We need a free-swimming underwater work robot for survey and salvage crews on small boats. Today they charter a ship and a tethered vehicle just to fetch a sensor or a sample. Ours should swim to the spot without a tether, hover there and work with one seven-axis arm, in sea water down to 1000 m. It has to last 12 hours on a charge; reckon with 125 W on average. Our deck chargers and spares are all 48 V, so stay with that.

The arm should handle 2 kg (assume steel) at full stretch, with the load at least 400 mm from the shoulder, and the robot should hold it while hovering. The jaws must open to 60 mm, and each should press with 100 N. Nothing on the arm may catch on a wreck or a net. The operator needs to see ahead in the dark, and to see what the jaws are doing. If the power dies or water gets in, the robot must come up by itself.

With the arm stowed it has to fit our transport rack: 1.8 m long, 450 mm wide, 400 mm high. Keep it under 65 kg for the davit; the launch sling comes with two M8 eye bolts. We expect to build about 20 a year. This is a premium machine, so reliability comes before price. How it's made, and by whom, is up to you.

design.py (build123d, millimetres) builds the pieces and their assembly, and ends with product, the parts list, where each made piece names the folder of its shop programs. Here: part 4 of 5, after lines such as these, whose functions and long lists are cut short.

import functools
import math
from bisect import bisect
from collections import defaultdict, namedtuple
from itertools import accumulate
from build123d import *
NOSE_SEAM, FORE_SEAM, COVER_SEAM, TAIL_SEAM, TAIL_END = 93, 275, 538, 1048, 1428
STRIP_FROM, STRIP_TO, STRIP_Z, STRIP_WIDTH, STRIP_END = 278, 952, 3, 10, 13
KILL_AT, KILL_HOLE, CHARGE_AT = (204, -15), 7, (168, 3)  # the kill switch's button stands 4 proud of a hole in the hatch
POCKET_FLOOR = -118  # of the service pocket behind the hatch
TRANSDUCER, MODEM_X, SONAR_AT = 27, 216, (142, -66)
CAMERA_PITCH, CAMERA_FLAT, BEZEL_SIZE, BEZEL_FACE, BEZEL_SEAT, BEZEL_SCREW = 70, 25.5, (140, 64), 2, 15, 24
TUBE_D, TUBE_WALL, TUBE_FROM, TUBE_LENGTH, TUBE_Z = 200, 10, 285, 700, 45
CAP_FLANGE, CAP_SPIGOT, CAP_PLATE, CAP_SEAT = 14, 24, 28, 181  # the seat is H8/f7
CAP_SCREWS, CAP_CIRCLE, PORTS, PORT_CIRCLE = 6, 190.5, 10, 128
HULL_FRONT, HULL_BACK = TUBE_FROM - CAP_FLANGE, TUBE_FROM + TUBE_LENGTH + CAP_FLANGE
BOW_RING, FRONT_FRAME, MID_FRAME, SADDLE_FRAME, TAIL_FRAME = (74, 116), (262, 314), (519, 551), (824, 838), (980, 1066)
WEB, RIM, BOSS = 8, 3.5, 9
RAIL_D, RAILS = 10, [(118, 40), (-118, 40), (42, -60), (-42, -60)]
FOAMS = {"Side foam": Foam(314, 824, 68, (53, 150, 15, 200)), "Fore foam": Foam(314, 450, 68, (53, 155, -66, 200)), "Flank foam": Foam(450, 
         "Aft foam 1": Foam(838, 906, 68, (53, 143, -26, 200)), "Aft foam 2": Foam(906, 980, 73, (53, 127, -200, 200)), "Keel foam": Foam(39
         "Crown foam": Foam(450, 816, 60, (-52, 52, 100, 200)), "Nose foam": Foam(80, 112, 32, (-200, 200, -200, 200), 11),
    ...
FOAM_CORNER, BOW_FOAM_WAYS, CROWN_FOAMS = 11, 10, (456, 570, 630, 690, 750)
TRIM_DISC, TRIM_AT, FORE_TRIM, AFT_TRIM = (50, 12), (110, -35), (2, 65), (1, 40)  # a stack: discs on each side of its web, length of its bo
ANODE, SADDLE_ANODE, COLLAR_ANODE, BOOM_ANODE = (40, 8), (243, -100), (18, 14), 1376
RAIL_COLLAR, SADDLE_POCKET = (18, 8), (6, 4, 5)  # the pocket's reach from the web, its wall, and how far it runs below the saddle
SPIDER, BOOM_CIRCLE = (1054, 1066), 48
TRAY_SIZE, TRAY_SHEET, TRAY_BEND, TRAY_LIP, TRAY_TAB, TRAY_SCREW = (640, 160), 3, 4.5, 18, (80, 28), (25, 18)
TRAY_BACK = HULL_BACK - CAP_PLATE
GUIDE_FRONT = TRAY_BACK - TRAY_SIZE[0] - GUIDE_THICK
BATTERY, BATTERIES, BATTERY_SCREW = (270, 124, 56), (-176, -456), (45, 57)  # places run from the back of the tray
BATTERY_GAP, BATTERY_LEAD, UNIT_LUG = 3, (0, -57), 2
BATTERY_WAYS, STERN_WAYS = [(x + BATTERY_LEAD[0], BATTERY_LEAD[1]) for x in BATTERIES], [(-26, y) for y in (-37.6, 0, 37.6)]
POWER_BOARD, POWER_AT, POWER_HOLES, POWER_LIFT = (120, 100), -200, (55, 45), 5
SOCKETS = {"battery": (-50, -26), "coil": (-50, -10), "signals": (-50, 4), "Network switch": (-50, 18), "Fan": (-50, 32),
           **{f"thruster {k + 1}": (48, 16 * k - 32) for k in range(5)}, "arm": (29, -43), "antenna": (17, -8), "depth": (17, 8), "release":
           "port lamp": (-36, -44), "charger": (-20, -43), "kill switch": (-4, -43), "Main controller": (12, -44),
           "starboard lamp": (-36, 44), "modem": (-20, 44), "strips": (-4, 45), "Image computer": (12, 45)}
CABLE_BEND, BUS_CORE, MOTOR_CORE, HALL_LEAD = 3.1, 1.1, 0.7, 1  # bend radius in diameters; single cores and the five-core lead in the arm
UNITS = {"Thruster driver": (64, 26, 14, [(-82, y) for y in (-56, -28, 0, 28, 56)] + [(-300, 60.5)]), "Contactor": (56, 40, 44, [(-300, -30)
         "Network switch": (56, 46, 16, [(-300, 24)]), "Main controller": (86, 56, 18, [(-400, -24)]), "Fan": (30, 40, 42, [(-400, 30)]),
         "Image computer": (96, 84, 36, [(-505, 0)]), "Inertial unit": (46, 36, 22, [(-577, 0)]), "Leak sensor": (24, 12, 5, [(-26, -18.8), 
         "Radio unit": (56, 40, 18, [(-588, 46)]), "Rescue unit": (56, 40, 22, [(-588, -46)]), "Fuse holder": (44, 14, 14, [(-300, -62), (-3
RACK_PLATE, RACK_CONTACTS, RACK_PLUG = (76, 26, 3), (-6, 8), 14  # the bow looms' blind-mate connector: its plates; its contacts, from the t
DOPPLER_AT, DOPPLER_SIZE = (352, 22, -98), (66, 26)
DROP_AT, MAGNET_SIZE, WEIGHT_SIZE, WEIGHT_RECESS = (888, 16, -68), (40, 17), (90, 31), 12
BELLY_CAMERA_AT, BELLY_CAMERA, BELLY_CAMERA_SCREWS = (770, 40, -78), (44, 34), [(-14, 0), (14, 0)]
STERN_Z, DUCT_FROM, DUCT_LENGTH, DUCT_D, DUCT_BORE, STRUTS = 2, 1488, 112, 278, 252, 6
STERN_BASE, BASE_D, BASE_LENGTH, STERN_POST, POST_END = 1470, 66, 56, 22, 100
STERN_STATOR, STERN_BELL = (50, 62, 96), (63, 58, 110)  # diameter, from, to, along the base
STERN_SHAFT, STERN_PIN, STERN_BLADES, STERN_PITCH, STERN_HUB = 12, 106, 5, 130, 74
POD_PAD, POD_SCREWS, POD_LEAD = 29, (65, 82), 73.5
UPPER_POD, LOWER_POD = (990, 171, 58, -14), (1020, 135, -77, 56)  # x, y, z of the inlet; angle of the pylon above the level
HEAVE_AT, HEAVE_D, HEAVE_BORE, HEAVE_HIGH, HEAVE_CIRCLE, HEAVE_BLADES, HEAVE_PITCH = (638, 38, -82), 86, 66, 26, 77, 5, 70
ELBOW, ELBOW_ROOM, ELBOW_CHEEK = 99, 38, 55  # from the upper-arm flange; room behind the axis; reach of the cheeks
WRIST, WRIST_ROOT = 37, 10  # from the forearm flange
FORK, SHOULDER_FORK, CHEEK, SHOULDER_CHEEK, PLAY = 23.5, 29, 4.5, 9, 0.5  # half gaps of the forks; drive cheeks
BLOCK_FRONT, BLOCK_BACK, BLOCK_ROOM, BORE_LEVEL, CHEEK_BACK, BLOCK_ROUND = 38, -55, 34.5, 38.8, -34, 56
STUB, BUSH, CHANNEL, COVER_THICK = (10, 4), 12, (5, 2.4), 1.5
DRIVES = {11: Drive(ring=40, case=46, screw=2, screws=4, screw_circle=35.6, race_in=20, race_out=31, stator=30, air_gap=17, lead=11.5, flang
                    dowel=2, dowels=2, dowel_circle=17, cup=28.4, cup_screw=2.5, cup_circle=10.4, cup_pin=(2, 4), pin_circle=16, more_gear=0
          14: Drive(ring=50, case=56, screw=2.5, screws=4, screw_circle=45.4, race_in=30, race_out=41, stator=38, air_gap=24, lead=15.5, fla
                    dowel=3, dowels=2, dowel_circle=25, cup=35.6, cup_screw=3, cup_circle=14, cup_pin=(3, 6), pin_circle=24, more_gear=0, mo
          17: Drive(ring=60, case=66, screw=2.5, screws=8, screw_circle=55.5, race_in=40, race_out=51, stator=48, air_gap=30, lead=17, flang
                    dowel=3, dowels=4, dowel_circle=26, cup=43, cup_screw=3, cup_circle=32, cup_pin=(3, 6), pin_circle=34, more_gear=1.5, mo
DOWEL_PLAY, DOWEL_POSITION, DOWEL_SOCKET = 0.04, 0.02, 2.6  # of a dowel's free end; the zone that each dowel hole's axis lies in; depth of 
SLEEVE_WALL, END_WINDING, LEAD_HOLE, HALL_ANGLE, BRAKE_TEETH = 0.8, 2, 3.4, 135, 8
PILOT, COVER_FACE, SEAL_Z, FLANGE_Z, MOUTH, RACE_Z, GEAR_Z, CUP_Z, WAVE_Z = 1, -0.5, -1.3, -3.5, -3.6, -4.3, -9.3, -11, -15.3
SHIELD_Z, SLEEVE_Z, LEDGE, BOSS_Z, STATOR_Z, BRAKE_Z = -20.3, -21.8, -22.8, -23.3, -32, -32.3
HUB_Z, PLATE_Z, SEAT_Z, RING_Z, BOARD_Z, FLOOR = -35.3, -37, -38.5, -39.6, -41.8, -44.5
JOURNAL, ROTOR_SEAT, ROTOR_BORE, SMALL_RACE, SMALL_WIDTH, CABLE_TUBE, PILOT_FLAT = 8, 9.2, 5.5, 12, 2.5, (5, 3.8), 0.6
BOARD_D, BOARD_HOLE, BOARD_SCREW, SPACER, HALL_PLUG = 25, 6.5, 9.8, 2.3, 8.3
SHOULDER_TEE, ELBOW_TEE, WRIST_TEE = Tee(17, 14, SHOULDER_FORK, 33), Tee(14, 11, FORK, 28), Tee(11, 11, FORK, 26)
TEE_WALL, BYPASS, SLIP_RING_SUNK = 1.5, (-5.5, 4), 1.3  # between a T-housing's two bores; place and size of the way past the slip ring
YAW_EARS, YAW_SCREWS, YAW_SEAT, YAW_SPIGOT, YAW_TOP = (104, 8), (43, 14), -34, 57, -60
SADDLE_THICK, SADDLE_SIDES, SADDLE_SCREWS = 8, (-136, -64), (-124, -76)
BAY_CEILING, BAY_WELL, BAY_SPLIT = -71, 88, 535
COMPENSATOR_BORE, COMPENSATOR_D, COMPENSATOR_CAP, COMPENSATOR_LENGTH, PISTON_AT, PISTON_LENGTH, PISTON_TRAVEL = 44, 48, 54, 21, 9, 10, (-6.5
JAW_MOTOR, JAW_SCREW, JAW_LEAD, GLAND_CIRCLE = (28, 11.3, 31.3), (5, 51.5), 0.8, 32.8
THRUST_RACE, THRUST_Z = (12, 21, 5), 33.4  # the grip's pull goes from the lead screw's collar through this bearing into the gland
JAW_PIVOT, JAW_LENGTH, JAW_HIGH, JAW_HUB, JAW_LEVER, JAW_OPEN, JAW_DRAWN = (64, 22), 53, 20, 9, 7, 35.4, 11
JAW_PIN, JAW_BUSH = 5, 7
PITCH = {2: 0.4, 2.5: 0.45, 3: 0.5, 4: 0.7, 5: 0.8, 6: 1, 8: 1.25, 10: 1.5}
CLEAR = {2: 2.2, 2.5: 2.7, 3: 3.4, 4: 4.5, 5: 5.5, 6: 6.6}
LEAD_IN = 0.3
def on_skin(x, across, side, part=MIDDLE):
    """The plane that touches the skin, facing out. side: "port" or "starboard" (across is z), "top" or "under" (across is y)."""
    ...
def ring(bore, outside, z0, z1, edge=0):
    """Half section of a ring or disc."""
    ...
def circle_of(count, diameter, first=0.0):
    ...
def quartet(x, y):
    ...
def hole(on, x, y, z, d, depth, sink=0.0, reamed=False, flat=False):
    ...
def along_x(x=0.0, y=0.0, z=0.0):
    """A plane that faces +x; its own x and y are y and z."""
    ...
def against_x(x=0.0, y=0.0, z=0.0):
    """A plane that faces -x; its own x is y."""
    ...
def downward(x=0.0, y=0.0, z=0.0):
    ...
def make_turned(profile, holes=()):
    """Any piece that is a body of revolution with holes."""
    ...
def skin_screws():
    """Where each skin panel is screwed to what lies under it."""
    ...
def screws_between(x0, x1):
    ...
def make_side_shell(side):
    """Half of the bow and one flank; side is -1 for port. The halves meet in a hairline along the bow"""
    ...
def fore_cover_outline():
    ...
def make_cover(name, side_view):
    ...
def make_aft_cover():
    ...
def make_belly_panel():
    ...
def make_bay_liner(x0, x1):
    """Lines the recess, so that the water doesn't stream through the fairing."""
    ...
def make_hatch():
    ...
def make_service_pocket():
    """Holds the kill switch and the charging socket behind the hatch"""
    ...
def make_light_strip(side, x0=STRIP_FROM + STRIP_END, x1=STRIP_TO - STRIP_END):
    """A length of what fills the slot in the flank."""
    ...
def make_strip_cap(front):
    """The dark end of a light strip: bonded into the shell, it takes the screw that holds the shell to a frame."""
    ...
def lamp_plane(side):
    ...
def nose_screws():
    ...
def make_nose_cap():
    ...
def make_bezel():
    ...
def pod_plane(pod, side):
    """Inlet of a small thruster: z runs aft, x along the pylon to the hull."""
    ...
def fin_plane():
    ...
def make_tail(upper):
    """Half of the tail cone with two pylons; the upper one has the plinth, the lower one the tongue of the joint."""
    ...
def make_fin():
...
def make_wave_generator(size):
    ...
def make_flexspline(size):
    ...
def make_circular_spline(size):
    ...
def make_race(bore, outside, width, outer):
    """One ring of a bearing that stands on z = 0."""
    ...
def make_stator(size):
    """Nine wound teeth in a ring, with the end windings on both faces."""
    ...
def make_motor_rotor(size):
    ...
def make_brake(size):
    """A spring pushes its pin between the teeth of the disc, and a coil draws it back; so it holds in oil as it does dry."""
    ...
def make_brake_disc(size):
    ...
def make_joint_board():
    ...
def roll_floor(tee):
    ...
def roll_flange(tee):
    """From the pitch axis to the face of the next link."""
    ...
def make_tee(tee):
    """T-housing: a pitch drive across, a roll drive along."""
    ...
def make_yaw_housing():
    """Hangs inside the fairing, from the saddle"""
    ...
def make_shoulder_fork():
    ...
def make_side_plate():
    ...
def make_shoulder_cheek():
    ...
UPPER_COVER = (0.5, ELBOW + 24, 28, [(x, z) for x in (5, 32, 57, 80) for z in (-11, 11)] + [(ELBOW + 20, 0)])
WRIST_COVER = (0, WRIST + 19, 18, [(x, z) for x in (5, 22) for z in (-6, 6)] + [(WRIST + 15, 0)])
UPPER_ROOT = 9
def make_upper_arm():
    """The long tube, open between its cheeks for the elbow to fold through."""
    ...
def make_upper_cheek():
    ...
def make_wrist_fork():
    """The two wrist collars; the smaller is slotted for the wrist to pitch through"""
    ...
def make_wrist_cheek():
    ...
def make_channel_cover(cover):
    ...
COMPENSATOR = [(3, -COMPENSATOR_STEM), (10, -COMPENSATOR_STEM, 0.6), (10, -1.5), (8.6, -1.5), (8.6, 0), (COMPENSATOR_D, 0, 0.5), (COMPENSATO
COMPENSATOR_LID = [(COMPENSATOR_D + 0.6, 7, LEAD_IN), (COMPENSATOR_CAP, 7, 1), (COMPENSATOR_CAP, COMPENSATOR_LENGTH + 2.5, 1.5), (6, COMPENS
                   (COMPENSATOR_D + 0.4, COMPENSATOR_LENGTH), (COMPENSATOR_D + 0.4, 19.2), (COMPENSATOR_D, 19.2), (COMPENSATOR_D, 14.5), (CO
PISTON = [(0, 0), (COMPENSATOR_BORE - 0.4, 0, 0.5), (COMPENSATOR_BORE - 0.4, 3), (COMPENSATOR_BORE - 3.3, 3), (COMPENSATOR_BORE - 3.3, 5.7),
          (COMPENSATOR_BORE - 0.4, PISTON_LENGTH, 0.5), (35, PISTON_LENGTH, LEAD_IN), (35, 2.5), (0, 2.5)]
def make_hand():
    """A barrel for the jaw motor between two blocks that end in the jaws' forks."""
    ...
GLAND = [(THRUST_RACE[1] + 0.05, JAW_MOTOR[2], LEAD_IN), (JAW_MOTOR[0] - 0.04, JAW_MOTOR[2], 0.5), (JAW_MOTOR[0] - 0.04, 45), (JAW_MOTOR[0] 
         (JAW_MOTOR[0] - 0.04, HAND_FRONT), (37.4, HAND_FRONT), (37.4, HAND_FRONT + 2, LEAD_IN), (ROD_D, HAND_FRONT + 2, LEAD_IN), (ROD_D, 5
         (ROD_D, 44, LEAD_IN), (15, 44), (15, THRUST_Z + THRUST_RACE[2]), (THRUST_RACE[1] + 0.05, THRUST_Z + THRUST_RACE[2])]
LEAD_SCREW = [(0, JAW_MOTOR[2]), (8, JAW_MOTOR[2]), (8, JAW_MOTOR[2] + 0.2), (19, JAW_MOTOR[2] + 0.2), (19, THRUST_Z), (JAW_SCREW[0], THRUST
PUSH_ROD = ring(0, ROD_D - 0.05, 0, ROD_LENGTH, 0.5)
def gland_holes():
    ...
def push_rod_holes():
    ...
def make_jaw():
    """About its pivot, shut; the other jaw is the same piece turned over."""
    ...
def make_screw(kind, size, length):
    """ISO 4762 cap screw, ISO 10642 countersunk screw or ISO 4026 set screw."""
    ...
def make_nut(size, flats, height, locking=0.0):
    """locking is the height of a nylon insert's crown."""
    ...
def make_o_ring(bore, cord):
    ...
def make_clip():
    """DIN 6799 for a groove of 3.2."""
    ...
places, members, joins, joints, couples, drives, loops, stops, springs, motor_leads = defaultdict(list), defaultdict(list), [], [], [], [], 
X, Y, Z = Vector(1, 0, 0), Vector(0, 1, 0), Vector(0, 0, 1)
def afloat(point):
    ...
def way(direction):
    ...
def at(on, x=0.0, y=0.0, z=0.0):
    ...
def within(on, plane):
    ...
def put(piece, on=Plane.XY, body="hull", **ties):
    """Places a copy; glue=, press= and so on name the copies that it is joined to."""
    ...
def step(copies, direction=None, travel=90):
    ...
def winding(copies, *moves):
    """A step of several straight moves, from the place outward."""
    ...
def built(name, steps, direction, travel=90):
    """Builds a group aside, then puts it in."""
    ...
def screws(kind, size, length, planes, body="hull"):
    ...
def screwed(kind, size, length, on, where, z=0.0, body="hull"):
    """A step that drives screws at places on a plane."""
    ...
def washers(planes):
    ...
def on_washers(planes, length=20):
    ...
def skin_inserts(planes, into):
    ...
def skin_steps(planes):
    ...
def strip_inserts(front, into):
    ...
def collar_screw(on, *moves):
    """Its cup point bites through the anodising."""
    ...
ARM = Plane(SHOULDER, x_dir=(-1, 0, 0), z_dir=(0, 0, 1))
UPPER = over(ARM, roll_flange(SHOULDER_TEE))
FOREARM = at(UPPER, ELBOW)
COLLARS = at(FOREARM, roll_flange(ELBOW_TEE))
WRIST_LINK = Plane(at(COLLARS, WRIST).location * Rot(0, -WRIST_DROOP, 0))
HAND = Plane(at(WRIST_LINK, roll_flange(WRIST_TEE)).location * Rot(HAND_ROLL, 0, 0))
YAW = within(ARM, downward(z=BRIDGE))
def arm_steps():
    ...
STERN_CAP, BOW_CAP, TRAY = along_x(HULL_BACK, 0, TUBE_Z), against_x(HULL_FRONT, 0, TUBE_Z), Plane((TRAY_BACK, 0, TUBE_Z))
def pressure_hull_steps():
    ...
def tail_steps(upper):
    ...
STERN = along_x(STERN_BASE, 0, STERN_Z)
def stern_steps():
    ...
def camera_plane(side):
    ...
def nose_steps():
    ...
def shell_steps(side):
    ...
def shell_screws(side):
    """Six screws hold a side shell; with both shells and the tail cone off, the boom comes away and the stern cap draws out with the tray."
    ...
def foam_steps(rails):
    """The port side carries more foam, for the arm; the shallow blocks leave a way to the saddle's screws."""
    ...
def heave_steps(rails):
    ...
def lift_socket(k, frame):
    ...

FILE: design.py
def collar_steps():
    """Two collars on each keel rail hold the saddle's frames together, and each rail has its anode. Gives the steps before and after the rails go in."""
    width, fore, aft = RAIL_COLLAR[1], MID_FRAME[1] - WEB, SADDLE_FRAME[0] + WEB
    rings = [("Rail collar", along_x(x, *p), out) for p in RAILS[2:] for x, out in ((fore - width / 2, -X), (aft + width / 2, X))]
    rings += [("Collar anode", along_x(fore - width - 1 - COLLAR_ANODE[1] / 2, *p), -X) for p in RAILS]
    tighten = []
    for _, on, out in rings:
        side = Y * math.copysign(1, on.origin.Y)
        moves = (Z * -15, side * 35, out * 40, side * 100) if on.origin.Z < 0 else (Z * (-22 if side.Y > 0 else -75), out * 40, side * 100)
        tighten.append(collar_screw(on, *moves))
    return [step(put(piece, on), out, 30) for piece, on, out in rings], tighten


def trim_steps(web, count, bolt):
    """Discs on both sides of a web, on the starboard side; they are added, taken off and moved from web to web to trim the robot in a tank."""
    reach = count * TRIM_DISC[1]
    faces = (against_x(web, *TRIM_AT), along_x(web + WEB, *TRIM_AT))
    discs = [step(put("Trim disc", face.offset(k * TRIM_DISC[1])), face.z_dir, 15) for face in faces for k in range(count)]
    return discs + [screwed("Cap", 6, bolt, faces[0], [(0, 0)], reach), step(put("Nut M6", faces[1].offset(reach)), X, 15)]


def saddle_screws(face, reach):
    """They come in from the side, under the foam, where a ratchet has 68 of room."""
    planes, moves = [at(face, y, 0) for y in SADDLE_SCREWS], (face.z_dir * reach, Z * 5, Y * -120)
    return [winding([put("Washer M5", p) for p in planes], *moves), winding(screws("Cap", 5, 20, [p.offset(1) for p in planes]), *moves)]


def robot_steps():
    steps, skin_spots = pressure_hull_steps(), skin_screws()
    front, middle, saddle = put("Front frame"), put("Mid frame"), put("Saddle frame")
    steps += built("mid frame", [step(middle), *skin_inserts(screws_between(MID_FRAME[0], 600), middle), lift_socket(0, middle)], -X, 360)
    drop, camera = Plane(DROP_AT), Plane(BELLY_CAMERA_AT)
    magnet = put("Release magnet", drop)
    steps += built("saddle frame", [step(saddle), *skin_inserts(screws_between(*SADDLE_FRAME), saddle), step(magnet, -Z, 10), screwed("Sunk", 6, 16, drop, [(0, 0)], 7),
                                    lift_socket(1, saddle), step(put("Belly camera", camera), -Z, 10), screwed("Cap", 4, 12, camera, BELLY_CAMERA_SCREWS, 7)], X, 260)
    rails, keel = [put("Rail", along_x(HULL_FRONT, y, z)) for y, z in RAILS], FOAMS["Keel foam"]
    collars, tighten = collar_steps()
    steps += [*trim_steps(MID_FRAME[1] - WEB, *FORE_TRIM), *trim_steps(SADDLE_FRAME[0], *AFT_TRIM), *collars, *foam_steps(rails), *heave_steps(rails)]
    steps += [step(put("Keel foam", along_x(x), glue=rails[2:]), -Z, 80) for x in (keel.start, keel.end - keel.thick)]
    steps += [step(put("Crown foam", along_x(x), glue="Pressure tube-1"), Z, 40) for x in CROWN_FOAMS]
    steps += [step(rails, -X, 750), *tighten]
    log = Plane(DOPPLER_AT)
    steps += built("front frame", [step(front), *skin_inserts(screws_between(*FRONT_FRAME), front), *strip_inserts(True, front),
                                   step(put("Doppler log", log), -Z, 10), screwed("Cap", 4, 12, log, quartet(18, 18), 6)], -X, 150)
    rail_ends = [against_x(FRONT_FRAME[0], *p) for p in RAILS]
    lip = BOW_CAP.offset(HULL_FRONT - FRONT_FRAME[0])
    steps += [step([put("Washer M5", at(lip, *p)) for p in clock_places()], -X, 5), screwed("Cap", 5, 16, lip, clock_places(), 1)]
    steps += [step(washers(rail_ends), -X, 5), step(on_washers(rail_ends), -X, 22), *stern_steps()]
    level = saddle_level() + SADDLE_THICK / 2
    steps += [*built("arm", arm_steps(), -Z, 150), *saddle_screws(against_x(MID_FRAME[1] - WEB, 0, level), 50), *saddle_screws(along_x(SADDLE_FRAME[0] + WEB, 0, level), 32),
              *skin_steps(skin_spots["Belly panel"]), step(put("Drop weight", at(drop, z=-MAGNET_SIZE[1]), magnet=magnet), -Z, 50)]
    bow, (_, port_steps), (starboard, starboard_steps) = put("Bow ring"), shell_steps(-1), shell_steps(1)
    steps += [{"group": "port shell", "steps": port_steps}, winding(["@port shell"], Y * -45, X * -30, Y * -160)]
    foam = put("Bow foam", along_x(BOW_RING[1]), glue=bow)
    chin = put("Chin foam", along_x(FOAMS["Chin foam"].start), glue=foam)
    steps += built("bow ring", [step(bow), *skin_inserts(screws_between(*BOW_RING), bow), step(foam, X, 10), step(chin, X, 10),
                                step(put("Nose foam", along_x(FOAMS["Nose foam"].start), glue=bow), -X, 50)], Y, 320)
    steps += [*shell_screws(-1), *built("starboard shell", starboard_steps, Y, 200), *shell_screws(1)]
    steps += [*built("lower tail", tail_steps(False), -Z, 150), *skin_steps(skin_spots["Lower tail"]), *built("upper tail", tail_steps(True), Z, 180), *skin_steps(skin_spots["Upper tail"])]
    steps += [step(put("Acoustic modem", Plane(on_skin(MODEM_X, 0, "top").origin - Z * 1.5), glue=starboard), Z, 35)]
    for cover, direction in (("Aft cover", Z), ("Fore cover", Z), ("Hatch", -Y)):
        steps += [step(put(cover), direction, 140), *skin_steps(skin_spots[cover])]
    return steps + [*built("nose", nose_steps(), -X, 110), *skin_steps(nose_screws())]


def cable(d, *route, finish="black rubber"):
    """A cable along straight runs, bent round their corners; a corner is a point of the hull, or a body and a point."""
    route = [(p[0], Vector(p[1])) if isinstance(p[0] if isinstance(p, tuple) else p, str) else ("hull", Vector(p)) for p in route]
    runs = [(b - a).normalized() for (_, a), (_, b) in zip(route, route[1:])]
    through = [[route[0][0], afloat(route[0][1]), way(runs[0])]]
    for (body, corner), before, after in zip(route[1:], runs, runs[1:]):
        back = CABLE_BEND * d * math.tan(math.radians(before.get_angle(after) / 2))
        through += [[body, afloat(corner - before * back), way(before)], [body, afloat(corner + after * back), way(after)]]
    return {"d": d, "finish": finish, "through": through + [[route[-1][0], afloat(route[-1][1]), way(runs[-1])]]}


def spots(on, *points):
    return [on.from_local_coords(p) for p in points]


def port(cap, k, *heights):
    """Points on the axis of a port; its plug ends at 17, and the connector at -10."""
    return spots(cap, *[(*port_places()[k], z) for z in heights])


def wet_cables():
    """The leads are threaded bare, and their plugs are screwed on afterwards."""
    def plug(cap, k, straight=18):
        return port(cap, k, 17 + straight, 17)

    sonar, modem, log = on_skin(*SONAR_AT, "port"), on_skin(MODEM_X, 0, "top").origin, Vector(DOPPLER_AT)
    (kill_x, kill_z), (charge_x, charge_z) = KILL_AT, CHARGE_AT
    cables = [cable(4, modem - Z * 29.5, modem - Z * 52, *plug(BOW_CAP, 8)), cable(4, *spots(sonar, (0, 0, -28), (0, 0, -42)), (205, -80, -36), *plug(BOW_CAP, 2, 26)),
              cable(3, (kill_x, POCKET_FLOOR + 14, kill_z), (kill_x, -92, kill_z), (200, -88, 75), *plug(BOW_CAP, 6, 28)),
              cable(5, (charge_x, POCKET_FLOOR + 14, charge_z), (charge_x, -87, charge_z), *plug(BOW_CAP, 5, 32)),
              cable(4, log, log + Z * 22, (305, 78, -66), (228, 78, -62), *plug(BOW_CAP, 0, 26)),
              cable(3, fin_plane().origin, *spots(fin_plane(), (0, 0, -40)), (1080, 15, 104), (1044, 15, 106), *plug(STERN_CAP, 2, 12)),
              cable(5, *spots(STERN, (18, 0, STERN_STATOR[1]), (18, 0, -14)), (1412, 0, STERN_Z), (1048, 0, STERN_Z), *plug(STERN_CAP, 7, 11)),
              cable(3, Vector(DROP_AT) + (0, MAGNET_SIZE[0] / 2, -2.5), (DROP_AT[0], 72, DROP_AT[2] - 2.5), (940, 114, -8), (1034, 114, -8), *plug(STERN_CAP, 0)),
              cable(3.5, *spots(Plane(HEAVE_AT), (HEAVE_D / 2, 0, -HEAVE_HIGH / 2), (HEAVE_D / 2 + 20, 0, -HEAVE_HIGH / 2)), (740, 78, -57), (1020, 78, -57), (1046, 30, 30), *plug(STERN_CAP, 11, 26)),
              cable(4, *spots(Plane(BELLY_CAMERA_AT), (0, BELLY_CAMERA[0] / 2, -8), (0, 38, -8)), (806, 76, -65), (1020, 76, -63), (1046, -10, 30), *plug(STERN_CAP, 10, 26)),
              cable(3.5, *spots(YAW, (0, 0, YAW_TOP - 17), (0, 0, YAW_TOP - 28)), (760, -108, 12), (800, -116, -8), (1034, -116, -8), *plug(STERN_CAP, 4))]
    for side, camera, lamp, upper, lower in ((-1, 3, 4, 5, 6), (1, 1, 9, 9, 8)):
        y, strip = side * CAMERA_PITCH / 2, on_skin(300, STRIP_Z, "port" if side < 0 else "starboard")
        cables += [cable(4, *spots(camera_plane(side), (0, 0, -43), (0, 0, -52))),
                   cable(5, *spots(camera_plane(side), (0, 0, -79), (0, 0, -88)), (125, y, 4), (195, y, 4), *plug(BOW_CAP, camera)),
                   cable(4, *spots(lamp_plane(side), (0, 0, -44), (0, 0, -66)), (102, y, 15), (196, y, 15), *plug(BOW_CAP, lamp, 24)),
                   cable(3, *spots(strip, (0, 0, -6), (0, 0, -18)), (292, side * 118, -4), (242, side * 118, -4), (236, side * 92, 76), (222, side * 30, 118), *plug(BOW_CAP, 7, 30))]
        for pod, k, more in ((UPPER_POD, upper, []), (LOWER_POD, lower, [(1075, side * 70, -7), (1046, side * 54, -7)])):
            lead = spots(pod_plane(pod, side), (8.2, 0, 44), (8.2, 0, POD_LEAD), (POD_PAD + 45, 0, POD_LEAD))
            cables.append(cable(3, *lead, *more, *plug(STERN_CAP, k, 20)))
    return cables


def dry_cables():
    """The looms on the tray: each rises from a socket, runs over the units and comes down on another, or ends in a port or in the blind-mate plug."""
    def socket(name, k=0, dx=0.0, dy=0.0):
        _, _, height, where = UNITS[name]
        return where[k][0] + dx, where[k][1] + dy, height

    def on_board(x, y):
        return POWER_AT + x, y, POWER_LIFT + 1.6

    def rise(point, level):
        return spots(TRAY, point, (*point[:2], level))

    def loom(d, start, end, level, finish="red rubber"):
        return cable(d, *rise(start, level), *rise(end, level)[::-1], finish=finish)

    def to_port(d, start, level, k, *by):
        return cable(d, *rise(start, level), *spots(TRAY, *by), *port(STERN_CAP, k, -54, -10))

    def to_plug(start, level, y, *by):
        x = GUIDE_FRONT - TRAY_BACK - 10
        return cable(3, *rise(start, level), *spots(TRAY, *by, (x, y, level), (x, y, RACK_CONTACTS[1])))

    def pigtail(k, reach=34):
        bend, end = port(BOW_CAP, k, -CAP_PLATE - 7, -10)
        return cable(3, (bend.X, max(-reach, min(reach, bend.Y)), TUBE_Z + RACK_CONTACTS[bend.Z > TUBE_Z]), bend, end)

    def pole(dy):
        return on_board(SOCKETS["battery"][0], SOCKETS["battery"][1] + dy)

    cables, cells = [loom(4, socket("Contactor", 0, 0, 12), pole(3.6), 62), loom(3.5, socket("Contactor", 0, 14, 16), on_board(*SOCKETS["coil"]), 56)], -TRAY_SHEET - BATTERY_GAP
    for (x, y), side in zip(BATTERY_WAYS, (1, -1)):
        cables += [loom(4, (x - side * 2.1, y, cells), socket("Contactor", 0, side * 12, -10), 58), loom(4, (x + side * 2.1, y, cells), pole(-3.6), 63, "black rubber")]
    cables += [loom(5 if k == 2 else 3, on_board(*SOCKETS[f"thruster {k + 1}"]), socket("Thruster driver", k, -16), 40) for k in range(5)]
    cables += [loom(3, on_board(*SOCKETS[name]), socket(name), level) for name, level in (("Network switch", 48), ("Main controller", 72), ("Fan", 58), ("Image computer", 74))]
    cables += [loom(3, socket("Main controller", 0, dx, dy), end, level, "grey rubber") for dx, dy, end, level in (
        (-26, 10, socket("Inertial unit"), 50), (26, 16, socket("Network switch", 0, -12), 52), (26, 22, on_board(*SOCKETS["signals"]), 68), (-26, 20, socket("Leak sensor", 1), 46))]
    cables += [loom(3, socket("Leak sensor"), on_board(*SOCKETS["leak"]), 44, "grey rubber"), loom(3, socket("Image computer", 0, 28, 20), socket("Network switch", 0, -12, 12), 64, "grey rubber")]
    for k, stern_port, (x, y) in zip((1, 2, 3), (6, 7, 8), STERN_WAYS):
        cables.append(to_port(5 if k == 2 else 3, socket("Thruster driver", k, 16), 32, stern_port, (x, y, 32)))
    for k, stern_port, side in ((0, 5, -1), (4, 9, 1)):
        cables.append(cable(3, *rise(socket("Thruster driver", k, 16), 34), *spots(TRAY, (-9, side * 50, 34)), *port(STERN_CAP, stern_port, -37, -10)))
    cables += [to_port(3, on_board(*SOCKETS[name]), 52, k, (-70, y, 52)) for name, k, y in (("arm", 4, -46), ("depth", 1, 30))]
    cables += [loom(3, socket("Contactor", 0, -4, -14), socket("Fuse holder", 0, -10), 56), loom(3, socket("Fuse holder", 0, 10), socket("Thruster driver", 5, -16), 54),
               loom(3, socket("Contactor", 0, -16, -6), socket("Fuse holder", 1, 10), 56), loom(3, socket("Fuse holder", 1, -10), on_board(*SOCKETS["coil"]), 52),
               loom(3, socket("Main controller", 0, 16, 22), socket("Thruster driver", 5, -8), 53, "grey rubber"),
               loom(3, on_board(*SOCKETS["antenna"]), socket("Radio unit", 0, 12, -10), 68), loom(3, on_board(*SOCKETS["release"]), socket("Rescue unit", 0, 12, 10), 66)]
    cables += [to_port(3, socket("Rescue unit", 0, -12, 10), 64, 0, (-300, 10, 70), (-70, 46, 52)), to_port(3, socket("Radio unit", 0, -12, -10), 70, 2, (-70, 0, 70)),
               to_port(3.5, socket("Thruster driver", 5, 16), 46, 11, (-70, 22, 42)), to_port(3, socket("Network switch", 0, 0, -14), 56, 10, (-70, -20, 46))]
    for k, source in ((1, socket("Image computer", 0, -28, 20)), (3, socket("Image computer", 0, -28, -20)), (0, socket("Network switch", 0, 12, 12)), (2, socket("Network switch", 0, 12, 0))):
        y = 1.2 * source[1] + (-10 if k == 0 else -16 if k == 2 else 0)
        cables.append(to_plug(source, 54, y))
    cables += [to_plug(on_board(*SOCKETS[name]), 62, y, (-300, y, 62)) for name, y in (
        ("port lamp", -34), ("charger", -18), ("kill switch", -10), ("strips", 4), ("modem", 18), ("starboard lamp", 29))]
    return cables + [pigtail(k) for k in range(PORTS)] + [pigtail(PORTS, 10)]  # the water switch's passes beside a screw's head


def arm_cables():
    """The bus from board to board, down the middle of each drive, and the leads of each motor, its Hall sensors, brake and capacitor."""
    def on_body(body, on, *points):
        return [(body, p) for p in spots(on, *points)]

    def bus(*route, apart=Z):
        # The thin CAN pair lies between these two cores, and a PTFE sleeve holds all four where they pass drilled ways
        return [cable(BUS_CORE, *[(body, p + apart * shift) for body, p in route], finish=finish) for shift, finish in ((0.6, "red rubber"), (-0.6, "black rubber"))]

    def pitch_board(body, on, shape):
        return on_body(body, on, (0, shape.gap + RING_Z - longer(shape.pitch), 0))

    def through_tee(body, on, shape, end, y=0):
        floor, slot = shape.gap + FLOOR - longer(shape.pitch) + 0.7, lead_way(shape.pitch) - 0.5
        return bus(*pitch_board(body, on, shape), *on_body(body, on, (0, floor, 0), (slot, floor, 0), (slot, y, 0), (end, y, 0)))

    def through_fork(before, on, shape, body, link, root, axis):
        level, channel = root / 2 + PLAY, FORK + CHEEK - 0.8
        return on_body(before, on, (roll_flange(shape) + BOARD_Z, 0, 0)) + on_body(body, link, (level, 0, 0), (level, channel, 0), (axis, channel, 0))

    riser, shoulder, elbow, wrist = SHOULDER_FORK + 4.8, ("shoulder housing", ARM, SHOULDER_TEE), ("forearm", FOREARM, ELBOW_TEE), ("wrist", WRIST_LINK, WRIST_TEE)
    runs = [bus(*on_body("hull", YAW, (0, 0, YAW_TOP + 10), (0, 0, BOARD_Z - longer(17))), apart=X),
            bus(*on_body("hull", YAW, (0, 0, BOARD_Z - longer(17))), *on_body("shoulder", ARM, (0, 0, BORE_LEVEL), (0, riser, BORE_LEVEL), (0, riser, 0)), *pitch_board(*shoulder), apart=X),
            through_tee(*shoulder, roll_flange(SHOULDER_TEE) + BOARD_Z), bus(*through_fork(*shoulder, "upper arm", UPPER, UPPER_ROOT, ELBOW), *pitch_board(*elbow)),
            through_tee(*elbow, roll_flange(ELBOW_TEE) + BOARD_Z), bus(*through_fork(*elbow, "wrist fork", COLLARS, WRIST_ROOT, WRIST), *pitch_board(*wrist)),
            through_tee(*wrist, roll_floor(WRIST_TEE) - SLIP_RING_SUNK), through_tee(*wrist, roll_flange(WRIST_TEE) + BOARD_Z - 1.4, BYPASS[0]),
            bus(*on_body("hand", HAND, (PLATE_Z, 0, 0), (JAW_MOTOR[1] - SEAT_Z + BOARD_Z, 0, 0)))]
    cables, plug, phases = [core for run in runs for core in run], BOARD_Z + 1.4, (-0.75, 0, 0.75)
    hall = circle_of(1, 2 * HALL_PLUG, HALL_ANGLE)[0]
    # A PTFE sleeve gathers each motor's leads where they pass the rear shield and the brake
    for body, on, size in motor_leads:
        (slot, _), sensors = lead_places(size)
        ends = [(slot, y, STATOR_Z) for y in phases] + [(slot + 0.8, y, PLATE_Z + 1) for y in (-0.4, 0.4)]
        cables += [cable(MOTOR_CORE, *on_body(body, on, (9, y, plug), (x, y, plug), (x, y, z)), finish="orange rubber") for x, y, z in ends]
        cables += [cable(HALL_LEAD, *on_body(body, on, (*hall, plug), (*sensors, plug), (*sensors, STATOR_Z)), finish="grey rubber")]
        cables += [cable(MOTOR_CORE, *on_body(body, on, (-BOARD_D / 2 - 0.3, y, plug), (-11, y, plug)), finish="orange rubber") for y in (-0.6, 0.6) if size > 11]
    jaw_drive = at(within(HAND, along_x()), z=JAW_MOTOR[1] - SEAT_Z)
    cables += [cable(MOTOR_CORE, *on_body("hand", jaw_drive, (10, y, plug), (10, y, SEAT_Z)), finish="orange rubber") for y in phases]
    return cables + [cable(HALL_LEAD, *on_body("hand", jaw_drive, (*hall, plug), (*hall, SEAT_Z)), finish="grey rubber")]


def copies(name, piece):
    return [place * piece for place in places[name]]


def made(name, material, finish, **more):
    return {"folder": name.lower().replace(" ", "_"), "material": material, "finish": finish, **more}


def bought(name, grams=None, finish="steel", **more):
    return {"bought": name, "finish": finish, **({"grams": grams} if grams else {}), **more}


def thread(male, d, start, end, pitch=None):
    return {"male": male, "d": d, "pitch": pitch or PITCH[d], "from": list(start), "to": list(end)}


def close_positions(holes, **more):
    """The drawing's note on a piece's dowel holes."""
    return {"features": [{"at": list(h.at + h.along), "d": h.d, "position": DOWEL_POSITION} for h in holes if h.reamed], **more}


STANDARDS = {"Cap screw": "ISO4762 {}", "Sunk screw": "ISO10642 {}", "Sealing screw": "ISO10642 {} sealing screw with an O-ring under its head",
             "Set screw": "ISO4026 {} with a sealing coat on its thread", "O-ring": "ORING {}", "Dowel": "ISO2338 {}"}
ALUMINIUM, STAINLESS = "aluminium 6061-T6", "stainless steel 316"
WHITE, BLACK, ANODISED, NYLON, YELLOW = "#e6e7e9 paint", "#1b1c1e paint", "#4d4e50 anodised aluminium", "grey plastic", "yellow plastic"

if __name__ == "__main__":
    order = robot_steps()
    assembly = Compound(children=[
        *copies("Port shell", make_side_shell(-1)),  # Port shell
        *copies("Starboard shell", make_side_shell(1)),  # Starboard shell

        *copies("Fore cover", make_cover("Fore cover", fore_cover_outline())),  # Fore cover
        *copies("Aft cover", make_aft_cover()),  # Aft cover
        *copies("Belly panel", make_belly_panel()),  # Belly panel
        *copies("Bay liner", make_bay_liner(0, BAY_SPLIT)),  # Bay liner
        *copies("Well liner", make_bay_liner(BAY_SPLIT, TAIL_SEAM)),  # Well liner
        *copies("Hatch", make_hatch()),  # Hatch
        *copies("Service pocket", make_service_pocket()),  # Service pocket
        *copies("Nose cap", make_nose_cap()),  # Nose cap
        *copies("Camera bezel", make_bezel()),  # Camera bezel
        *copies("Upper tail", make_tail(True)),  # Upper tail
        *copies("Lower tail", make_tail(False)),  # Lower tail
        *copies("Fin", make_fin()),  # Fin
        *copies("Front strip cap", make_strip_cap(front=True)),  # Front strip cap
        *copies("Rear strip cap", make_strip_cap(front=False)),  # Rear strip cap
        *copies("Light strip", make_light_strip(-1)),  # Light strip
        *copies("Bow ring", make_bow_ring()),  # Bow ring
        *copies("Front frame", make_front_frame()),  # Front frame
        *copies("Mid frame", make_mid_frame()),  # Mid frame
        *copies("Saddle frame", make_saddle_frame()),  # Saddle frame
        *copies("Tail frame", make_tail_frame()),  # Tail frame
        *copies("Stern ring", make_stern_ring()),  # Stern ring
        *copies("Rail", make_rod(HULL_BACK - HULL_FRONT)),  # Rail
        *copies("Boom rod", make_rod(STERN_BASE - SPIDER[1])),  # Boom rod
        *copies("Saddle", make_saddle()),  # Saddle
        *copies("Lifting socket", make_turned(lift_socket_profile(), lift_socket_holes())),  # Lifting socket
        *copies("Rail collar", make_collar(*RAIL_COLLAR)),  # Rail collar
        *copies("Side foam", make_foam("Side foam")),  # Side foam
        *copies("Fore foam", make_foam("Fore foam")),  # Fore foam
        *copies("Flank foam", make_foam("Flank foam")),  # Flank foam
        *copies("Aft foam 1", make_foam("Aft foam 1")),  # Aft foam 1
        *copies("Aft foam 2", make_foam("Aft foam 2")),  # Aft foam 2
        *copies("Keel foam", make_foam("Keel foam")),  # Keel foam
        *copies("Bow foam", make_foam("Bow foam")),  # Bow foam
        *copies("Chin foam", make_foam("Chin foam")),  # Chin foam
        *copies("Tail foam 1", make_foam("Tail foam 1")),  # Tail foam 1
        *copies("Tail foam 2", make_foam("Tail foam 2")),  # Tail foam 2
        *copies("Tail foam 3", make_foam("Tail foam 3")),  # Tail foam 3
        *copies("Tail foam 4", make_foam("Tail foam 4")),  # Tail foam 4
        *copies("Tail foam 5", make_foam("Tail foam 5")),  # Tail foam 5
        *copies("Crown foam", make_foam("Crown foam")),  # Crown foam
        *copies("Nose foam", make_foam("Nose foam")),  # Nose foam
        *copies("Trim disc", make_turned(TRIM_PROFILE)),  # Trim disc
        *copies("Anode", make_turned(ring(CLEAR[5], ANODE[0], 0, ANODE[1], 1))),  # Anode
        *copies("Collar anode", make_collar(*COLLAR_ANODE)),  # Collar anode
        *copies("Spacer M5", make_turned(ring(5.3, 10, 0, BATTERY_GAP))),  # Spacer M5
        *copies("Pressure tube", make_turned(tube_profile(), tube_holes())),  # Pressure tube
        *copies("End cap", make_turned(cap_profile(), cap_holes())),  # End cap
        *copies("Tray", make_tray()),  # Tray
        *copies("Tray guide", make_tray_guide()),  # Tray guide
        *copies("Power board", make_power_board()),  # Power board
        *copies("Joint board", make_joint_board()),  # Joint board
        *copies("Battery pack", make_battery()),  # Battery pack
        *copies("Thruster driver", make_unit(*UNITS["Thruster driver"][:3])),  # Thruster driver
        *copies("Contactor", make_unit(*UNITS["Contactor"][:3])),  # Contactor
        *copies("Network switch", make_unit(*UNITS["Network switch"][:3])),  # Network switch
        *copies("Main controller", make_unit(*UNITS["Main controller"][:3])),  # Main controller
        *copies("Fan", make_unit(*UNITS["Fan"][:3])),  # Fan
        *copies("Image computer", make_unit(*UNITS["Image computer"][:3])),  # Image computer
        *copies("Inertial unit", make_unit(*UNITS["Inertial unit"][:3])),  # Inertial unit
        *copies("Leak sensor", make_leak_sensor()),  # Leak sensor
        *copies("Radio unit", make_unit(*UNITS["Radio unit"][:3])),  # Radio unit
        *copies("Rescue unit", make_unit(*UNITS["Rescue unit"][:3])),  # Rescue unit
        *copies("Fuse holder", make_unit(*UNITS["Fuse holder"][:3])),  # Fuse holder
        *copies("Rack plug", make_rack_connector((-RACK_CONTACTS[1], -RACK_CONTACTS[0]), RACK_PLUG)),  # Rack plug
        *copies("Rack socket", make_rack_connector(RACK_CONTACTS, GUIDE_FRONT - RACK_PLUG - HULL_FRONT - CAP_PLATE)),  # Rack socket
        *copies("Blanking plug", make_turned(BLANKING_PLUG)),  # Blanking plug
        *copies("Water switch", make_turned(WATER_SWITCH)),  # Water switch
        *copies("Bulkhead connector", make_connector()),  # Bulkhead connector
        *copies("Depth gauge", make_connector()),  # Depth gauge
        *copies("Vacuum and relief port", make_connector()),  # Vacuum and relief port
        *copies("Kill switch", make_turned(KILL_SWITCH)),  # Kill switch
        *copies("Charging socket", make_turned(PANEL_SOCKET)),  # Charging socket
        *copies("Camera housing", make_camera_housing()),  # Camera housing
        *copies("Camera ring", make_turned(CAMERA_RING, spanner_holes())),  # Camera ring
        *copies("Camera window", make_turned(ring(0, 38, -12.2, -6.2, LEAD_IN))),  # Camera window
        *copies("Camera module", make_turned(CAMERA_MODULE)),  # Camera module
        *copies("Lamp", make_turned(LAMP_BODY)),  # Lamp
        *copies("Lamp lens", make_turned(LAMP_LENS)),  # Lamp lens
        *copies("Lamp nut", make_turned(ring(26, 34, -27, -22, 0.5))),  # Lamp nut
        *copies("Acoustic modem", make_turned(TRANSDUCER_BODY)),  # Acoustic modem
        *copies("Obstacle sonar", make_turned(TRANSDUCER_BODY)),  # Obstacle sonar
        *copies("Doppler log", make_turned(ring(0, DOPPLER_SIZE[0], -DOPPLER_SIZE[1], 0, 1), [hole(Plane.XY, x, y, 0, 4, 9) for x, y in quartet(18, 18)])),  # Doppler log
        *copies("Belly camera", make_turned(BELLY_CAMERA_BODY, [hole(Plane.XY, x, y, 0, 4, 7) for x, y in BELLY_CAMERA_SCREWS])),  # Belly camera
        *copies("Release magnet", make_turned(ring(0, MAGNET_SIZE[0], -MAGNET_SIZE[1], 0, 0.5), [hole(Plane.XY, 0, 0, 0, 6, 12)])),  # Release magnet
        *copies("Drop weight", make_turned(DROP_WEIGHT)),  # Drop weight
        *copies("Antenna", make_turned(ring(0, 5, 0, 42, 0.5))),  # Antenna
        *copies("Stern duct", make_stern_duct()),  # Stern duct
        *copies("Stern propeller", make_stern_propeller()),  # Stern propeller
        *copies("Stern motor base", make_turned(stern_base_profile(), stern_base_holes())),  # Stern motor base
        *copies("Stern bell", make_turned(stern_bell_profile(), stern_pin_hole(12))),  # Stern bell
        *copies("Stern shaft", make_turned(STERN_SHAFT_PROFILE, stern_pin_hole(STERN_SHAFT / 2))),  # Stern shaft
        *copies("Stern stator", make_turned(ring(STERN_POST, *STERN_STATOR, 0.5))),  # Stern stator
        *copies("Stern magnet ring", make_turned(ring(STERN_STATOR[0] + 1, STERN_BELL[0] - 5.05, STERN_STATOR[1] - 2, STERN_STATOR[2] + 2, LEAD_IN))),  # Stern magnet ring
        *copies("Stern bush", make_turned(flanged_bush(STERN_SHAFT + 0.03, STERN_SHAFT + 2.04, 20, 14, 1))),  # Stern bush
        *copies("Pod guard", make_pod_guard()),  # Pod guard
        *copies("Pod nozzle", make_pod_nozzle()),  # Pod nozzle
        *copies("Pod propeller", make_pod_propeller()),  # Pod propeller
        *copies("Pod post", make_turned(POD_POST)),  # Pod post
        *copies("Pod shaft", make_turned(POD_SHAFT)),  # Pod shaft
        *copies("Pod stator", make_turned(POD_STATOR)),  # Pod stator
        *copies("Pod magnet bell", make_turned(POD_BELL)),  # Pod magnet bell
        *copies("Guard screw", make_screw("sunk", 2, 8)),  # Guard screw
        *copies("Thrust shim", make_turned(ring(4.05, 8, 0, POD_SHIM))),  # Thrust shim
        *copies("Pod bush", make_turned(flanged_bush(4.05, 5.53, 8, 5, 0.75))),  # Pod bush
        *copies("Shaft clip", make_clip()),  # Shaft clip
        *copies("Heave duct", make_heave_duct()),  # Heave duct
        *copies("Heave thruster", make_heave_thruster()),  # Heave thruster
        *copies("Heave rotor", make_heave_rotor()),  # Heave rotor
        *copies("Yaw housing", make_yaw_housing()),  # Yaw housing
        *copies("Shoulder fork", make_shoulder_fork()),  # Shoulder fork
        *copies("Shoulder cheek", make_shoulder_cheek()),  # Shoulder cheek
        *copies("Side plate", make_side_plate()),  # Side plate
        *copies("Shoulder housing", make_tee(SHOULDER_TEE)),  # Shoulder housing
        *copies("Elbow housing", make_tee(ELBOW_TEE)),  # Elbow housing
        *copies("Wrist housing", make_tee(WRIST_TEE)),  # Wrist housing
        *copies("Upper arm", make_upper_arm()),  # Upper arm
        *copies("Upper cheek", make_upper_cheek()),  # Upper cheek
        *copies("Upper cover", make_channel_cover(UPPER_COVER)),  # Upper cover
        *copies("Wrist fork", make_wrist_fork()),  # Wrist fork
        *copies("Wrist cheek", make_wrist_cheek()),  # Wrist cheek
        *copies("Wrist cover", make_channel_cover(WRIST_COVER)),  # Wrist cover
        *copies("Hand", make_hand()),  # Hand
        *copies("Gland", make_turned(GLAND, gland_holes())),  # Gland
        *copies("Push rod", make_turned(PUSH_ROD, push_rod_holes())),  # Push rod
        *copies("Jaw", make_jaw()),  # Jaw
        *copies("Jaw bush", make_turned(ring(JAW_PIN + 0.04, JAW_BUSH + 0.04, 0, JAW_HIGH / 2))),  # Jaw bush
        *copies("Jaw gearmotor", make_turned(ring(0, JAW_MOTOR[0] - 0.04, *JAW_MOTOR[1:], LEAD_IN), [hole(downward(z=JAW_MOTOR[1]), x, y, 0, 2, 6) for x, y in board_places()])),  # Jaw gearmotor
        *copies("Jaw lead screw", make_turned(LEAD_SCREW)),  # Jaw lead screw
        *copies("Thrust bearing shaft ring", make_turned(ring(THRUST_RACE[0], THRUST_RACE[1] - 0.2, 0, THRUST_RACE[2] / 2, 0.2))),  # Thrust bearing shaft ring
        *copies("Thrust bearing housing ring", make_turned(ring(THRUST_RACE[0] + 0.2, THRUST_RACE[1], 0, THRUST_RACE[2] / 2, 0.2))),  # Thrust bearing housing ring
        *copies("Compensator barrel", make_turned(COMPENSATOR)),  # Compensator barrel
        *copies("Compensator lid", make_turned(COMPENSATOR_LID)),  # Compensator lid
        *copies("Compensator piston", make_turned(PISTON)),  # Compensator piston
        *copies("Wave spring", make_turned(ring(27, 33, 0, COMPENSATOR_LENGTH - PISTON_AT - 2.5))),  # Wave spring
        *copies("Rotor shaft", make_rotor_shaft(11)),  # Rotor shaft
        *copies("Long rotor shaft", make_rotor_shaft(17)),  # Long rotor shaft
        *copies("Cable tube", make_cable_tube(11)),  # Cable tube
        *copies("Long cable tube", make_cable_tube(17)),  # Long cable tube
        *copies("Bulk capacitor", make_bulk_capacitor()),  # Bulk capacitor
        *copies("Seal cover 11", make_turned(cover_profile(11), cover_holes(11))),  # Seal cover 11
        *copies("Front shield 11", make_turned(front_shield_profile(11), front_shield_holes(11))),  # Front shield 11
        *copies("Rear shield 11", make_turned(rear_shield_profile(11), rear_shield_holes(11))),  # Rear shield 11
        *copies("Motor sleeve 11", make_turned(sleeve_profile(11), sleeve_holes(11))),  # Motor sleeve 11
        *copies("Circular spline 11", make_circular_spline(11)),  # Circular spline 11
        *copies("Flexspline 11", make_flexspline(11)),  # Flexspline 11
        *copies("Wave generator 11", make_wave_generator(11)),  # Wave generator 11
        *copies("Motor stator 11", make_stator(11)),  # Motor stator 11
        *copies("Motor rotor 11", make_motor_rotor(11)),  # Motor rotor 11
        *copies("Brake 11", make_brake(11)),  # Brake 11
        *copies("Brake disc 11", make_brake_disc(11)),  # Brake disc 11
        *copies("Seal cover 14", make_turned(cover_profile(14), cover_holes(14))),  # Seal cover 14
        *copies("Front shield 14", make_turned(front_shield_profile(14), front_shield_holes(14))),  # Front shield 14
        *copies("Rear shield 14", make_turned(rear_shield_profile(14), rear_shield_holes(14))),  # Rear shield 14
        *copies("Motor sleeve 14", make_turned(sleeve_profile(14), sleeve_holes(14))),  # Motor sleeve 14
        *copies("Circular spline 14", make_circular_spline(14)),  # Circular spline 14
        *copies("Flexspline 14", make_flexspline(14)),  # Flexspline 14
        *copies("Wave generator 14", make_wave_generator(14)),  # Wave generator 14
        *copies("Motor stator 14", make_stator(14)),  # Motor stator 14
        *copies("Motor rotor 14", make_motor_rotor(14)),  # Motor rotor 14
        *copies("Brake 14", make_brake(14)),  # Brake 14
        *copies("Brake disc 14", make_brake_disc(14)),  # Brake disc 14
        *copies("Seal cover 17", make_turned(cover_profile(17), cover_holes(17))),  # Seal cover 17
        *copies("Front shield 17", make_turned(front_shield_profile(17), front_shield_holes(17))),  # Front shield 17
        *copies("Rear shield 17", make_turned(rear_shield_profile(17), rear_shield_holes(17))),  # Rear shield 17
        *copies("Motor sleeve 17", make_turned(sleeve_profile(17), sleeve_holes(17))),  # Motor sleeve 17
        *copies("Circular spline 17", make_circular_spline(17)),  # Circular spline 17
        *copies("Flexspline 17", make_flexspline(17)),  # Flexspline 17
        *copies("Wave generator 17", make_wave_generator(17)),  # Wave generator 17
        *copies("Motor stator 17", make_stator(17)),  # Motor stator 17
        *copies("Motor rotor 17", make_motor_rotor(17)),  # Motor rotor 17
        *copies("Brake 17", make_brake(17)),  # Brake 17
        *copies("Brake disc 17", make_brake_disc(17)),  # Brake disc 17
        *copies("Output shaft 22", make_output_shaft(11)),  # Output shaft 22
        *copies("Shaft seal 22", make_turned(ring(shaft_d(11) - 0.2, shaft_d(11) + 6, RACE_Z + 0.05, SEAL_Z, LEAD_IN))),  # Shaft seal 22
        *copies("Output bearing 20 outer ring", make_race(DRIVES[11].race_in, DRIVES[11].race_out, RACE_Z - GEAR_Z, True)),  # Output bearing 20 outer ring
        *copies("Output bearing 20 inner ring", make_race(DRIVES[11].race_in, DRIVES[11].race_out, RACE_Z - GEAR_Z, False)),  # Output bearing 20 inner ring
        *copies("Output shaft 32", make_output_shaft(14)),  # Output shaft 32
        *copies("Shaft seal 32", make_turned(ring(shaft_d(14) - 0.2, shaft_d(14) + 6, RACE_Z + 0.05, SEAL_Z, LEAD_IN))),  # Shaft seal 32
        *copies("Output bearing 30 outer ring", make_race(DRIVES[14].race_in, DRIVES[14].race_out, RACE_Z - GEAR_Z, True)),  # Output bearing 30 outer ring
        *copies("Output bearing 30 inner ring", make_race(DRIVES[14].race_in, DRIVES[14].race_out, RACE_Z - GEAR_Z, False)),  # Output bearing 30 inner ring
        *copies("Output shaft 42", make_output_shaft(17)),  # Output shaft 42
        *copies("Shaft seal 42", make_turned(ring(shaft_d(17) - 0.2, shaft_d(17) + 6, RACE_Z + 0.05, SEAL_Z, LEAD_IN))),  # Shaft seal 42
        *copies("Output bearing 40 outer ring", make_race(DRIVES[17].race_in, DRIVES[17].race_out, RACE_Z - GEAR_Z, True)),  # Output bearing 40 outer ring
        *copies("Output bearing 40 inner ring", make_race(DRIVES[17].race_in, DRIVES[17].race_out, RACE_Z - GEAR_Z, False)),  # Output bearing 40 inner ring
        *copies("Rotor bearing outer ring", make_race(JOURNAL, SMALL_RACE, SMALL_WIDTH, True)),  # Rotor bearing outer ring
        *copies("Rotor bearing inner ring", make_race(JOURNAL, SMALL_RACE, SMALL_WIDTH, False)),  # Rotor bearing inner ring
        *copies("Output encoder ring", make_turned(ring(CABLE_TUBE[0] + 0.04, 13, RING_Z, RING_Z + 0.9))),  # Output encoder ring
        *copies("Slip ring", make_turned(ring(0, 4.95, FLOOR - SLIP_RING_SUNK, BOARD_Z + 0.5))),  # Slip ring
        *copies("Slip ring rotor", make_slip_ring_rotor()),  # Slip ring rotor
        *copies("Trunnion bush", make_turned(ring(STUB[0] + 0.02, BUSH - 0.04, 0, STUB[1] - 0.2))),  # Trunnion bush
        *copies("Spacer M2", make_turned(ring(2.2, 4, 0, SPACER))),  # Spacer M2
        *copies("Spacer M3", make_turned(ring(3.2, 6, 0, POWER_LIFT))),  # Spacer M3
        *copies("Insert M3", make_turned(ring(3, 4, -4, 0))),  # Insert M3
        *copies("Insert M4", make_turned(ring(4, 5, -6, 0))),  # Insert M4
        *copies("Washer M6", make_turned(ring(6.4, 18, 0, 1.6))),  # Washer M6
        *copies("Grommet", make_turned(flanged_bush(9, 12.04, 13.6, TRAY_SHEET, 1))),  # Grommet
        *copies("Nut M4", make_nut(4, 7, 3.2, 1.8)),  # Nut M4
        *copies("Nut M5", make_nut(5, 8, 4.7, 1.5)),  # Nut M5
        *copies("Nut M6", make_nut(6, 10, 5.2, 1.8)),  # Nut M6
        *copies("Washer M3", make_turned(ring(3.2, 7, 0, 0.5))),  # Washer M3
        *copies("Washer M5", make_turned(ring(5.3, 10, 0, 1))),  # Washer M5
        *copies("Nut M8", make_nut(8, 13, 6.8, 2.4)),  # Nut M8
        *copies("Nut M10", make_nut(10, 16, 5)),  # Nut M10
        *copies("Washer M8", make_turned(ring(8.4, 16, 0, 1.6))),  # Washer M8
        *copies("Cap screw M2.5x6", make_screw("cap", 2.5, 6)),  # Cap screw M2.5x6
        *copies("Cap screw M2x8", make_screw("cap", 2, 8)),  # Cap screw M2x8
        *copies("Cap screw M3x10", make_screw("cap", 3, 10)),  # Cap screw M3x10
        *copies("Cap screw M3x12", make_screw("cap", 3, 12)),  # Cap screw M3x12
        *copies("Cap screw M3x30", make_screw("cap", 3, 30)),  # Cap screw M3x30
        *copies("Cap screw M3x5", make_screw("cap", 3, 5)),  # Cap screw M3x5
        *copies("Cap screw M3x6", make_screw("cap", 3, 6)),  # Cap screw M3x6
        *copies("Cap screw M4x12", make_screw("cap", 4, 12)),  # Cap screw M4x12
        *copies("Cap screw M4x16", make_screw("cap", 4, 16)),  # Cap screw M4x16
        *copies("Cap screw M5x12", make_screw("cap", 5, 12)),  # Cap screw M5x12
        *copies("Cap screw M5x16", make_screw("cap", 5, 16)),  # Cap screw M5x16
        *copies("Cap screw M5x20", make_screw("cap", 5, 20)),  # Cap screw M5x20
        *copies("Cap screw M5x25", make_screw("cap", 5, 25)),  # Cap screw M5x25
        *copies("Cap screw M6x16", make_screw("cap", 6, 16)),  # Cap screw M6x16
        *copies("Cap screw M6x20", make_screw("cap", 6, 20)),  # Cap screw M6x20
        *copies("Cap screw M6x25", make_screw("cap", 6, 25)),  # Cap screw M6x25
        *copies("Cap screw M6x40", make_screw("cap", 6, 40)),  # Cap screw M6x40
        *copies("Cap screw M6x65", make_screw("cap", 6, 65)),  # Cap screw M6x65
        *copies("Dowel 2.5x14", make_turned(ring(0, 2.5, 0, 14, LEAD_IN))),  # Dowel 2.5x14
        *copies("Dowel 2x14", make_turned(ring(0, 2, 0, 14, LEAD_IN))),  # Dowel 2x14
        *copies("Dowel 2x4", make_turned(ring(0, 2, 0, 4, LEAD_IN))),  # Dowel 2x4
        *copies("Dowel 2x6", make_turned(ring(0, 2, 0, 6, LEAD_IN))),  # Dowel 2x6
        *copies("Dowel 3x6", make_turned(ring(0, 3, 0, 6, LEAD_IN))),  # Dowel 3x6
        *copies("Dowel 4x20", make_turned(ring(0, 4, 0, 20, LEAD_IN))),  # Dowel 4x20
        *copies("Dowel 4x40", make_turned(ring(0, 4, 0, 40, LEAD_IN))),  # Dowel 4x40
        *copies("Dowel 5x32", make_turned(ring(0, 5, 0, 32, LEAD_IN))),  # Dowel 5x32
        *copies("O-ring 10.5x1.5", make_o_ring(10.5, 1.5)),  # O-ring 10.5x1.5
        *copies("O-ring 175x3.5", make_o_ring(175, 3.5)),  # O-ring 175x3.5
        *copies("O-ring 25.5x1.5", make_o_ring(25.5, 1.5)),  # O-ring 25.5x1.5
        *copies("O-ring 38x1.5", make_o_ring(38, 1.5)),  # O-ring 38x1.5
        *copies("O-ring 40.5x2", make_o_ring(40.5, 2)),  # O-ring 40.5x2
        *copies("O-ring 40x1", make_o_ring(40, 1)),  # O-ring 40x1
        *copies("O-ring 50x1", make_o_ring(50, 1)),  # O-ring 50x1
        *copies("O-ring 5x1.5", make_o_ring(5, 1.5)),  # O-ring 5x1.5
        *copies("O-ring 60x1", make_o_ring(60, 1)),  # O-ring 60x1
        *copies("O-ring 9.5x1.5", make_o_ring(9.5, 1.5)),  # O-ring 9.5x1.5
        *copies("Sealing screw M2.5x30", make_screw("sunk", 2.5, 30)),  # Sealing screw M2.5x30
        *copies("Sealing screw M2x30", make_screw("sunk", 2, 30)),  # Sealing screw M2x30
        *copies("Sealing screw M3x6", make_screw("sunk", 3, 6)),  # Sealing screw M3x6
        *copies("Sealing screw M3x8", make_screw("sunk", 3, 8)),  # Sealing screw M3x8
        *copies("Sealing screw M4x10", make_screw("sunk", 4, 10)),  # Sealing screw M4x10
        *copies("Set screw M6x6", make_screw("set", 6, 6)),  # Set screw M6x6
        *copies("Set screw M4x4", make_screw("set", 4, 4)),  # Set screw M4x4
        *copies("Sunk screw M2x6", make_screw("sunk", 2, 6)),  # Sunk screw M2x6
        *copies("Sunk screw M2x8", make_screw("sunk", 2, 8)),  # Sunk screw M2x8
        *copies("Sunk screw M3x10", make_screw("sunk", 3, 10)),  # Sunk screw M3x10
        *copies("Sunk screw M3x12", make_screw("sunk", 3, 12)),  # Sunk screw M3x12
        *copies("Sunk screw M3x14", make_screw("sunk", 3, 14)),  # Sunk screw M3x14
        *copies("Sunk screw M3x16", make_screw("sunk", 3, 16)),  # Sunk screw M3x16
        *copies("Sunk screw M3x8", make_screw("sunk", 3, 8)),  # Sunk screw M3x8
        *copies("Sunk screw M4x14", make_screw("sunk", 4, 14)),  # Sunk screw M4x14
        *copies("Sunk screw M6x16", make_screw("sunk", 6, 16)),  # Sunk screw M6x16
    ])
    pieces = {
        "Port shell": made("Port shell", "ASA", WHITE),
        "Starboard shell": made("Starboard shell", "ASA", WHITE),
        "Fore cover": made("Fore cover", "ASA", WHITE),
        "Aft cover": made("Aft cover", "ASA", WHITE),
        "Belly panel": made("Belly panel", "ASA", WHITE),
        "Bay liner": made("Bay liner", "PA12", BLACK),
        "Well liner": made("Well liner", "PA12", BLACK),
        "Hatch": made("Hatch", "PA12", WHITE),
        "Service pocket": made("Service pocket", "PA12", NYLON),
        "Nose cap": made("Nose cap", "PA12", "#3c3e41 paint"),
        "Camera bezel": made("Camera bezel", ALUMINIUM, "#1c1d1f anodised aluminium"),
        "Upper tail": made("Upper tail", "PA12", WHITE),
        "Lower tail": made("Lower tail", "PA12", WHITE),
        "Fin": made("Fin", "PA12", BLACK),
        "Front strip cap": made("Front strip cap", "PA12", "#12343c paint"),
        "Rear strip cap": made("Rear strip cap", "PA12", "#12343c paint"),
        "Light strip": bought("LED strip 12 V 4 W, cyan, potted in polyurethane, 648 x 10", 45, "#5fe6f5 plastic"),
        "Bow ring": made("Bow ring", "PA12", NYLON),
        "Front frame": made("Front frame", "PA12", NYLON),
        "Mid frame": made("Mid frame", "PA12", NYLON),
        "Saddle frame": made("Saddle frame", "PA12", NYLON),
        "Tail frame": made("Tail frame", "PA12", NYLON),
        "Stern ring": made("Stern ring", "PA12", NYLON),
        "Rail": made("Rail", ALUMINIUM, ANODISED),
        "Boom rod": made("Boom rod", ALUMINIUM, ANODISED),
        "Saddle": made("Saddle", ALUMINIUM, ANODISED),
        "Lifting socket": made("Lifting socket", STAINLESS, "stainless steel"),
        "Rail collar": bought("shaft collar 10x18x8, anodised aluminium, tapped M4", 4, "aluminium", threads=[thread(False, 4, (0, -RAIL_D / 2, 0), (0, -RAIL_COLLAR[0] / 2, 0))]),
        "Side foam": made("Side foam", "foam", YELLOW),
        "Fore foam": made("Fore foam", "foam", YELLOW),
        "Flank foam": made("Flank foam", "foam", YELLOW),
        "Aft foam 1": made("Aft foam 1", "foam", YELLOW),
        "Aft foam 2": made("Aft foam 2", "foam", YELLOW),
        "Keel foam": made("Keel foam", "foam", YELLOW),
        "Bow foam": made("Bow foam", "foam", YELLOW),
        "Chin foam": made("Chin foam", "foam", YELLOW),
        "Tail foam 1": made("Tail foam 1", "foam", YELLOW),
        "Tail foam 2": made("Tail foam 2", "foam", YELLOW),
        "Tail foam 3": made("Tail foam 3", "foam", YELLOW),
        "Tail foam 4": made("Tail foam 4", "foam", YELLOW),
        "Tail foam 5": made("Tail foam 5", "foam", YELLOW),
        "Crown foam": made("Crown foam", "foam", YELLOW),
        "Nose foam": made("Nose foam", "foam", YELLOW),
        "Trim disc": made("Trim disc", STAINLESS, "stainless steel"),
        "Anode": bought("zinc disc anode 40 x 8", 68, "zinc", material="zinc"),
        "Collar anode": bought("zinc collar anode 10x18x14, tapped M4", 17, "zinc", material="zinc", threads=[thread(False, 4, (0, -RAIL_D / 2, 0), (0, -COLLAR_ANODE[0] / 2, 0))]),
        "Spacer M5": bought("nylon spacer 5.3x10x3", finish="white plastic", material="PA6"),
        "Pressure tube": made("Pressure tube", ALUMINIUM, ANODISED),
        "End cap": made("End cap", ALUMINIUM, ANODISED),
        "Tray": made("Tray", "aluminium 5052-H32", "aluminium"),
        "Tray guide": made("Tray guide", "acetal (POM)", "white plastic"),
        "Power board": made("Power board", "FR4", "green plastic"),
        "Joint board": made("Joint board", "FR4", "green plastic"),

        "Battery pack": bought("Li-ion battery pack 13S5P of 18650 cells, 48 V 17.5 Ah, in a hard case, with BMS protection, 20 A fuse and thermistor", 3500, "blue plastic", threads=[thread(False, 5, (x, y, 0), (x, y, -10)) for x, y in quartet(*BATTERY_SCREW)]),
        "Thruster driver": bought("brushless motor driver 48 V 20 A with CAN and an enable input", 45, "black plastic"),
        "Contactor": bought("DC contactor 48 V 60 A, 12 V coil", 190, "black plastic"),
        "Network switch": bought("Ethernet switch, 8 ports, 12 V 2 W", 40, "black plastic"),
        "Main controller": bought("vehicle controller with CAN and Ethernet, 12 V 4 W", 110, "black plastic"),
        "Fan": bought("fan 12 V 1 W", 30, "black plastic"),
        "Image computer": bought("image computer with heat sink, 12 V 15 W", 380, "black plastic"),
        "Inertial unit": bought("inertial navigation unit with compass, 12 V 1 W", 60, "black plastic"),
        "Leak sensor": bought("leak sensor 12 V with an 86 mm probe", 6, "black plastic"),
        "Radio unit": bought("GNSS receiver, satellite modem and Wi-Fi radio with combiner, 12 V 3 W", 45, "black plastic"),
        "Rescue unit": bought("release controller with watchdog, timer and its own lithium cell, 12 V", 45, "black plastic"),
        "Fuse holder": bought("in-line fuse holder with 5 A 58 V blade fuse", 10, "black plastic"),
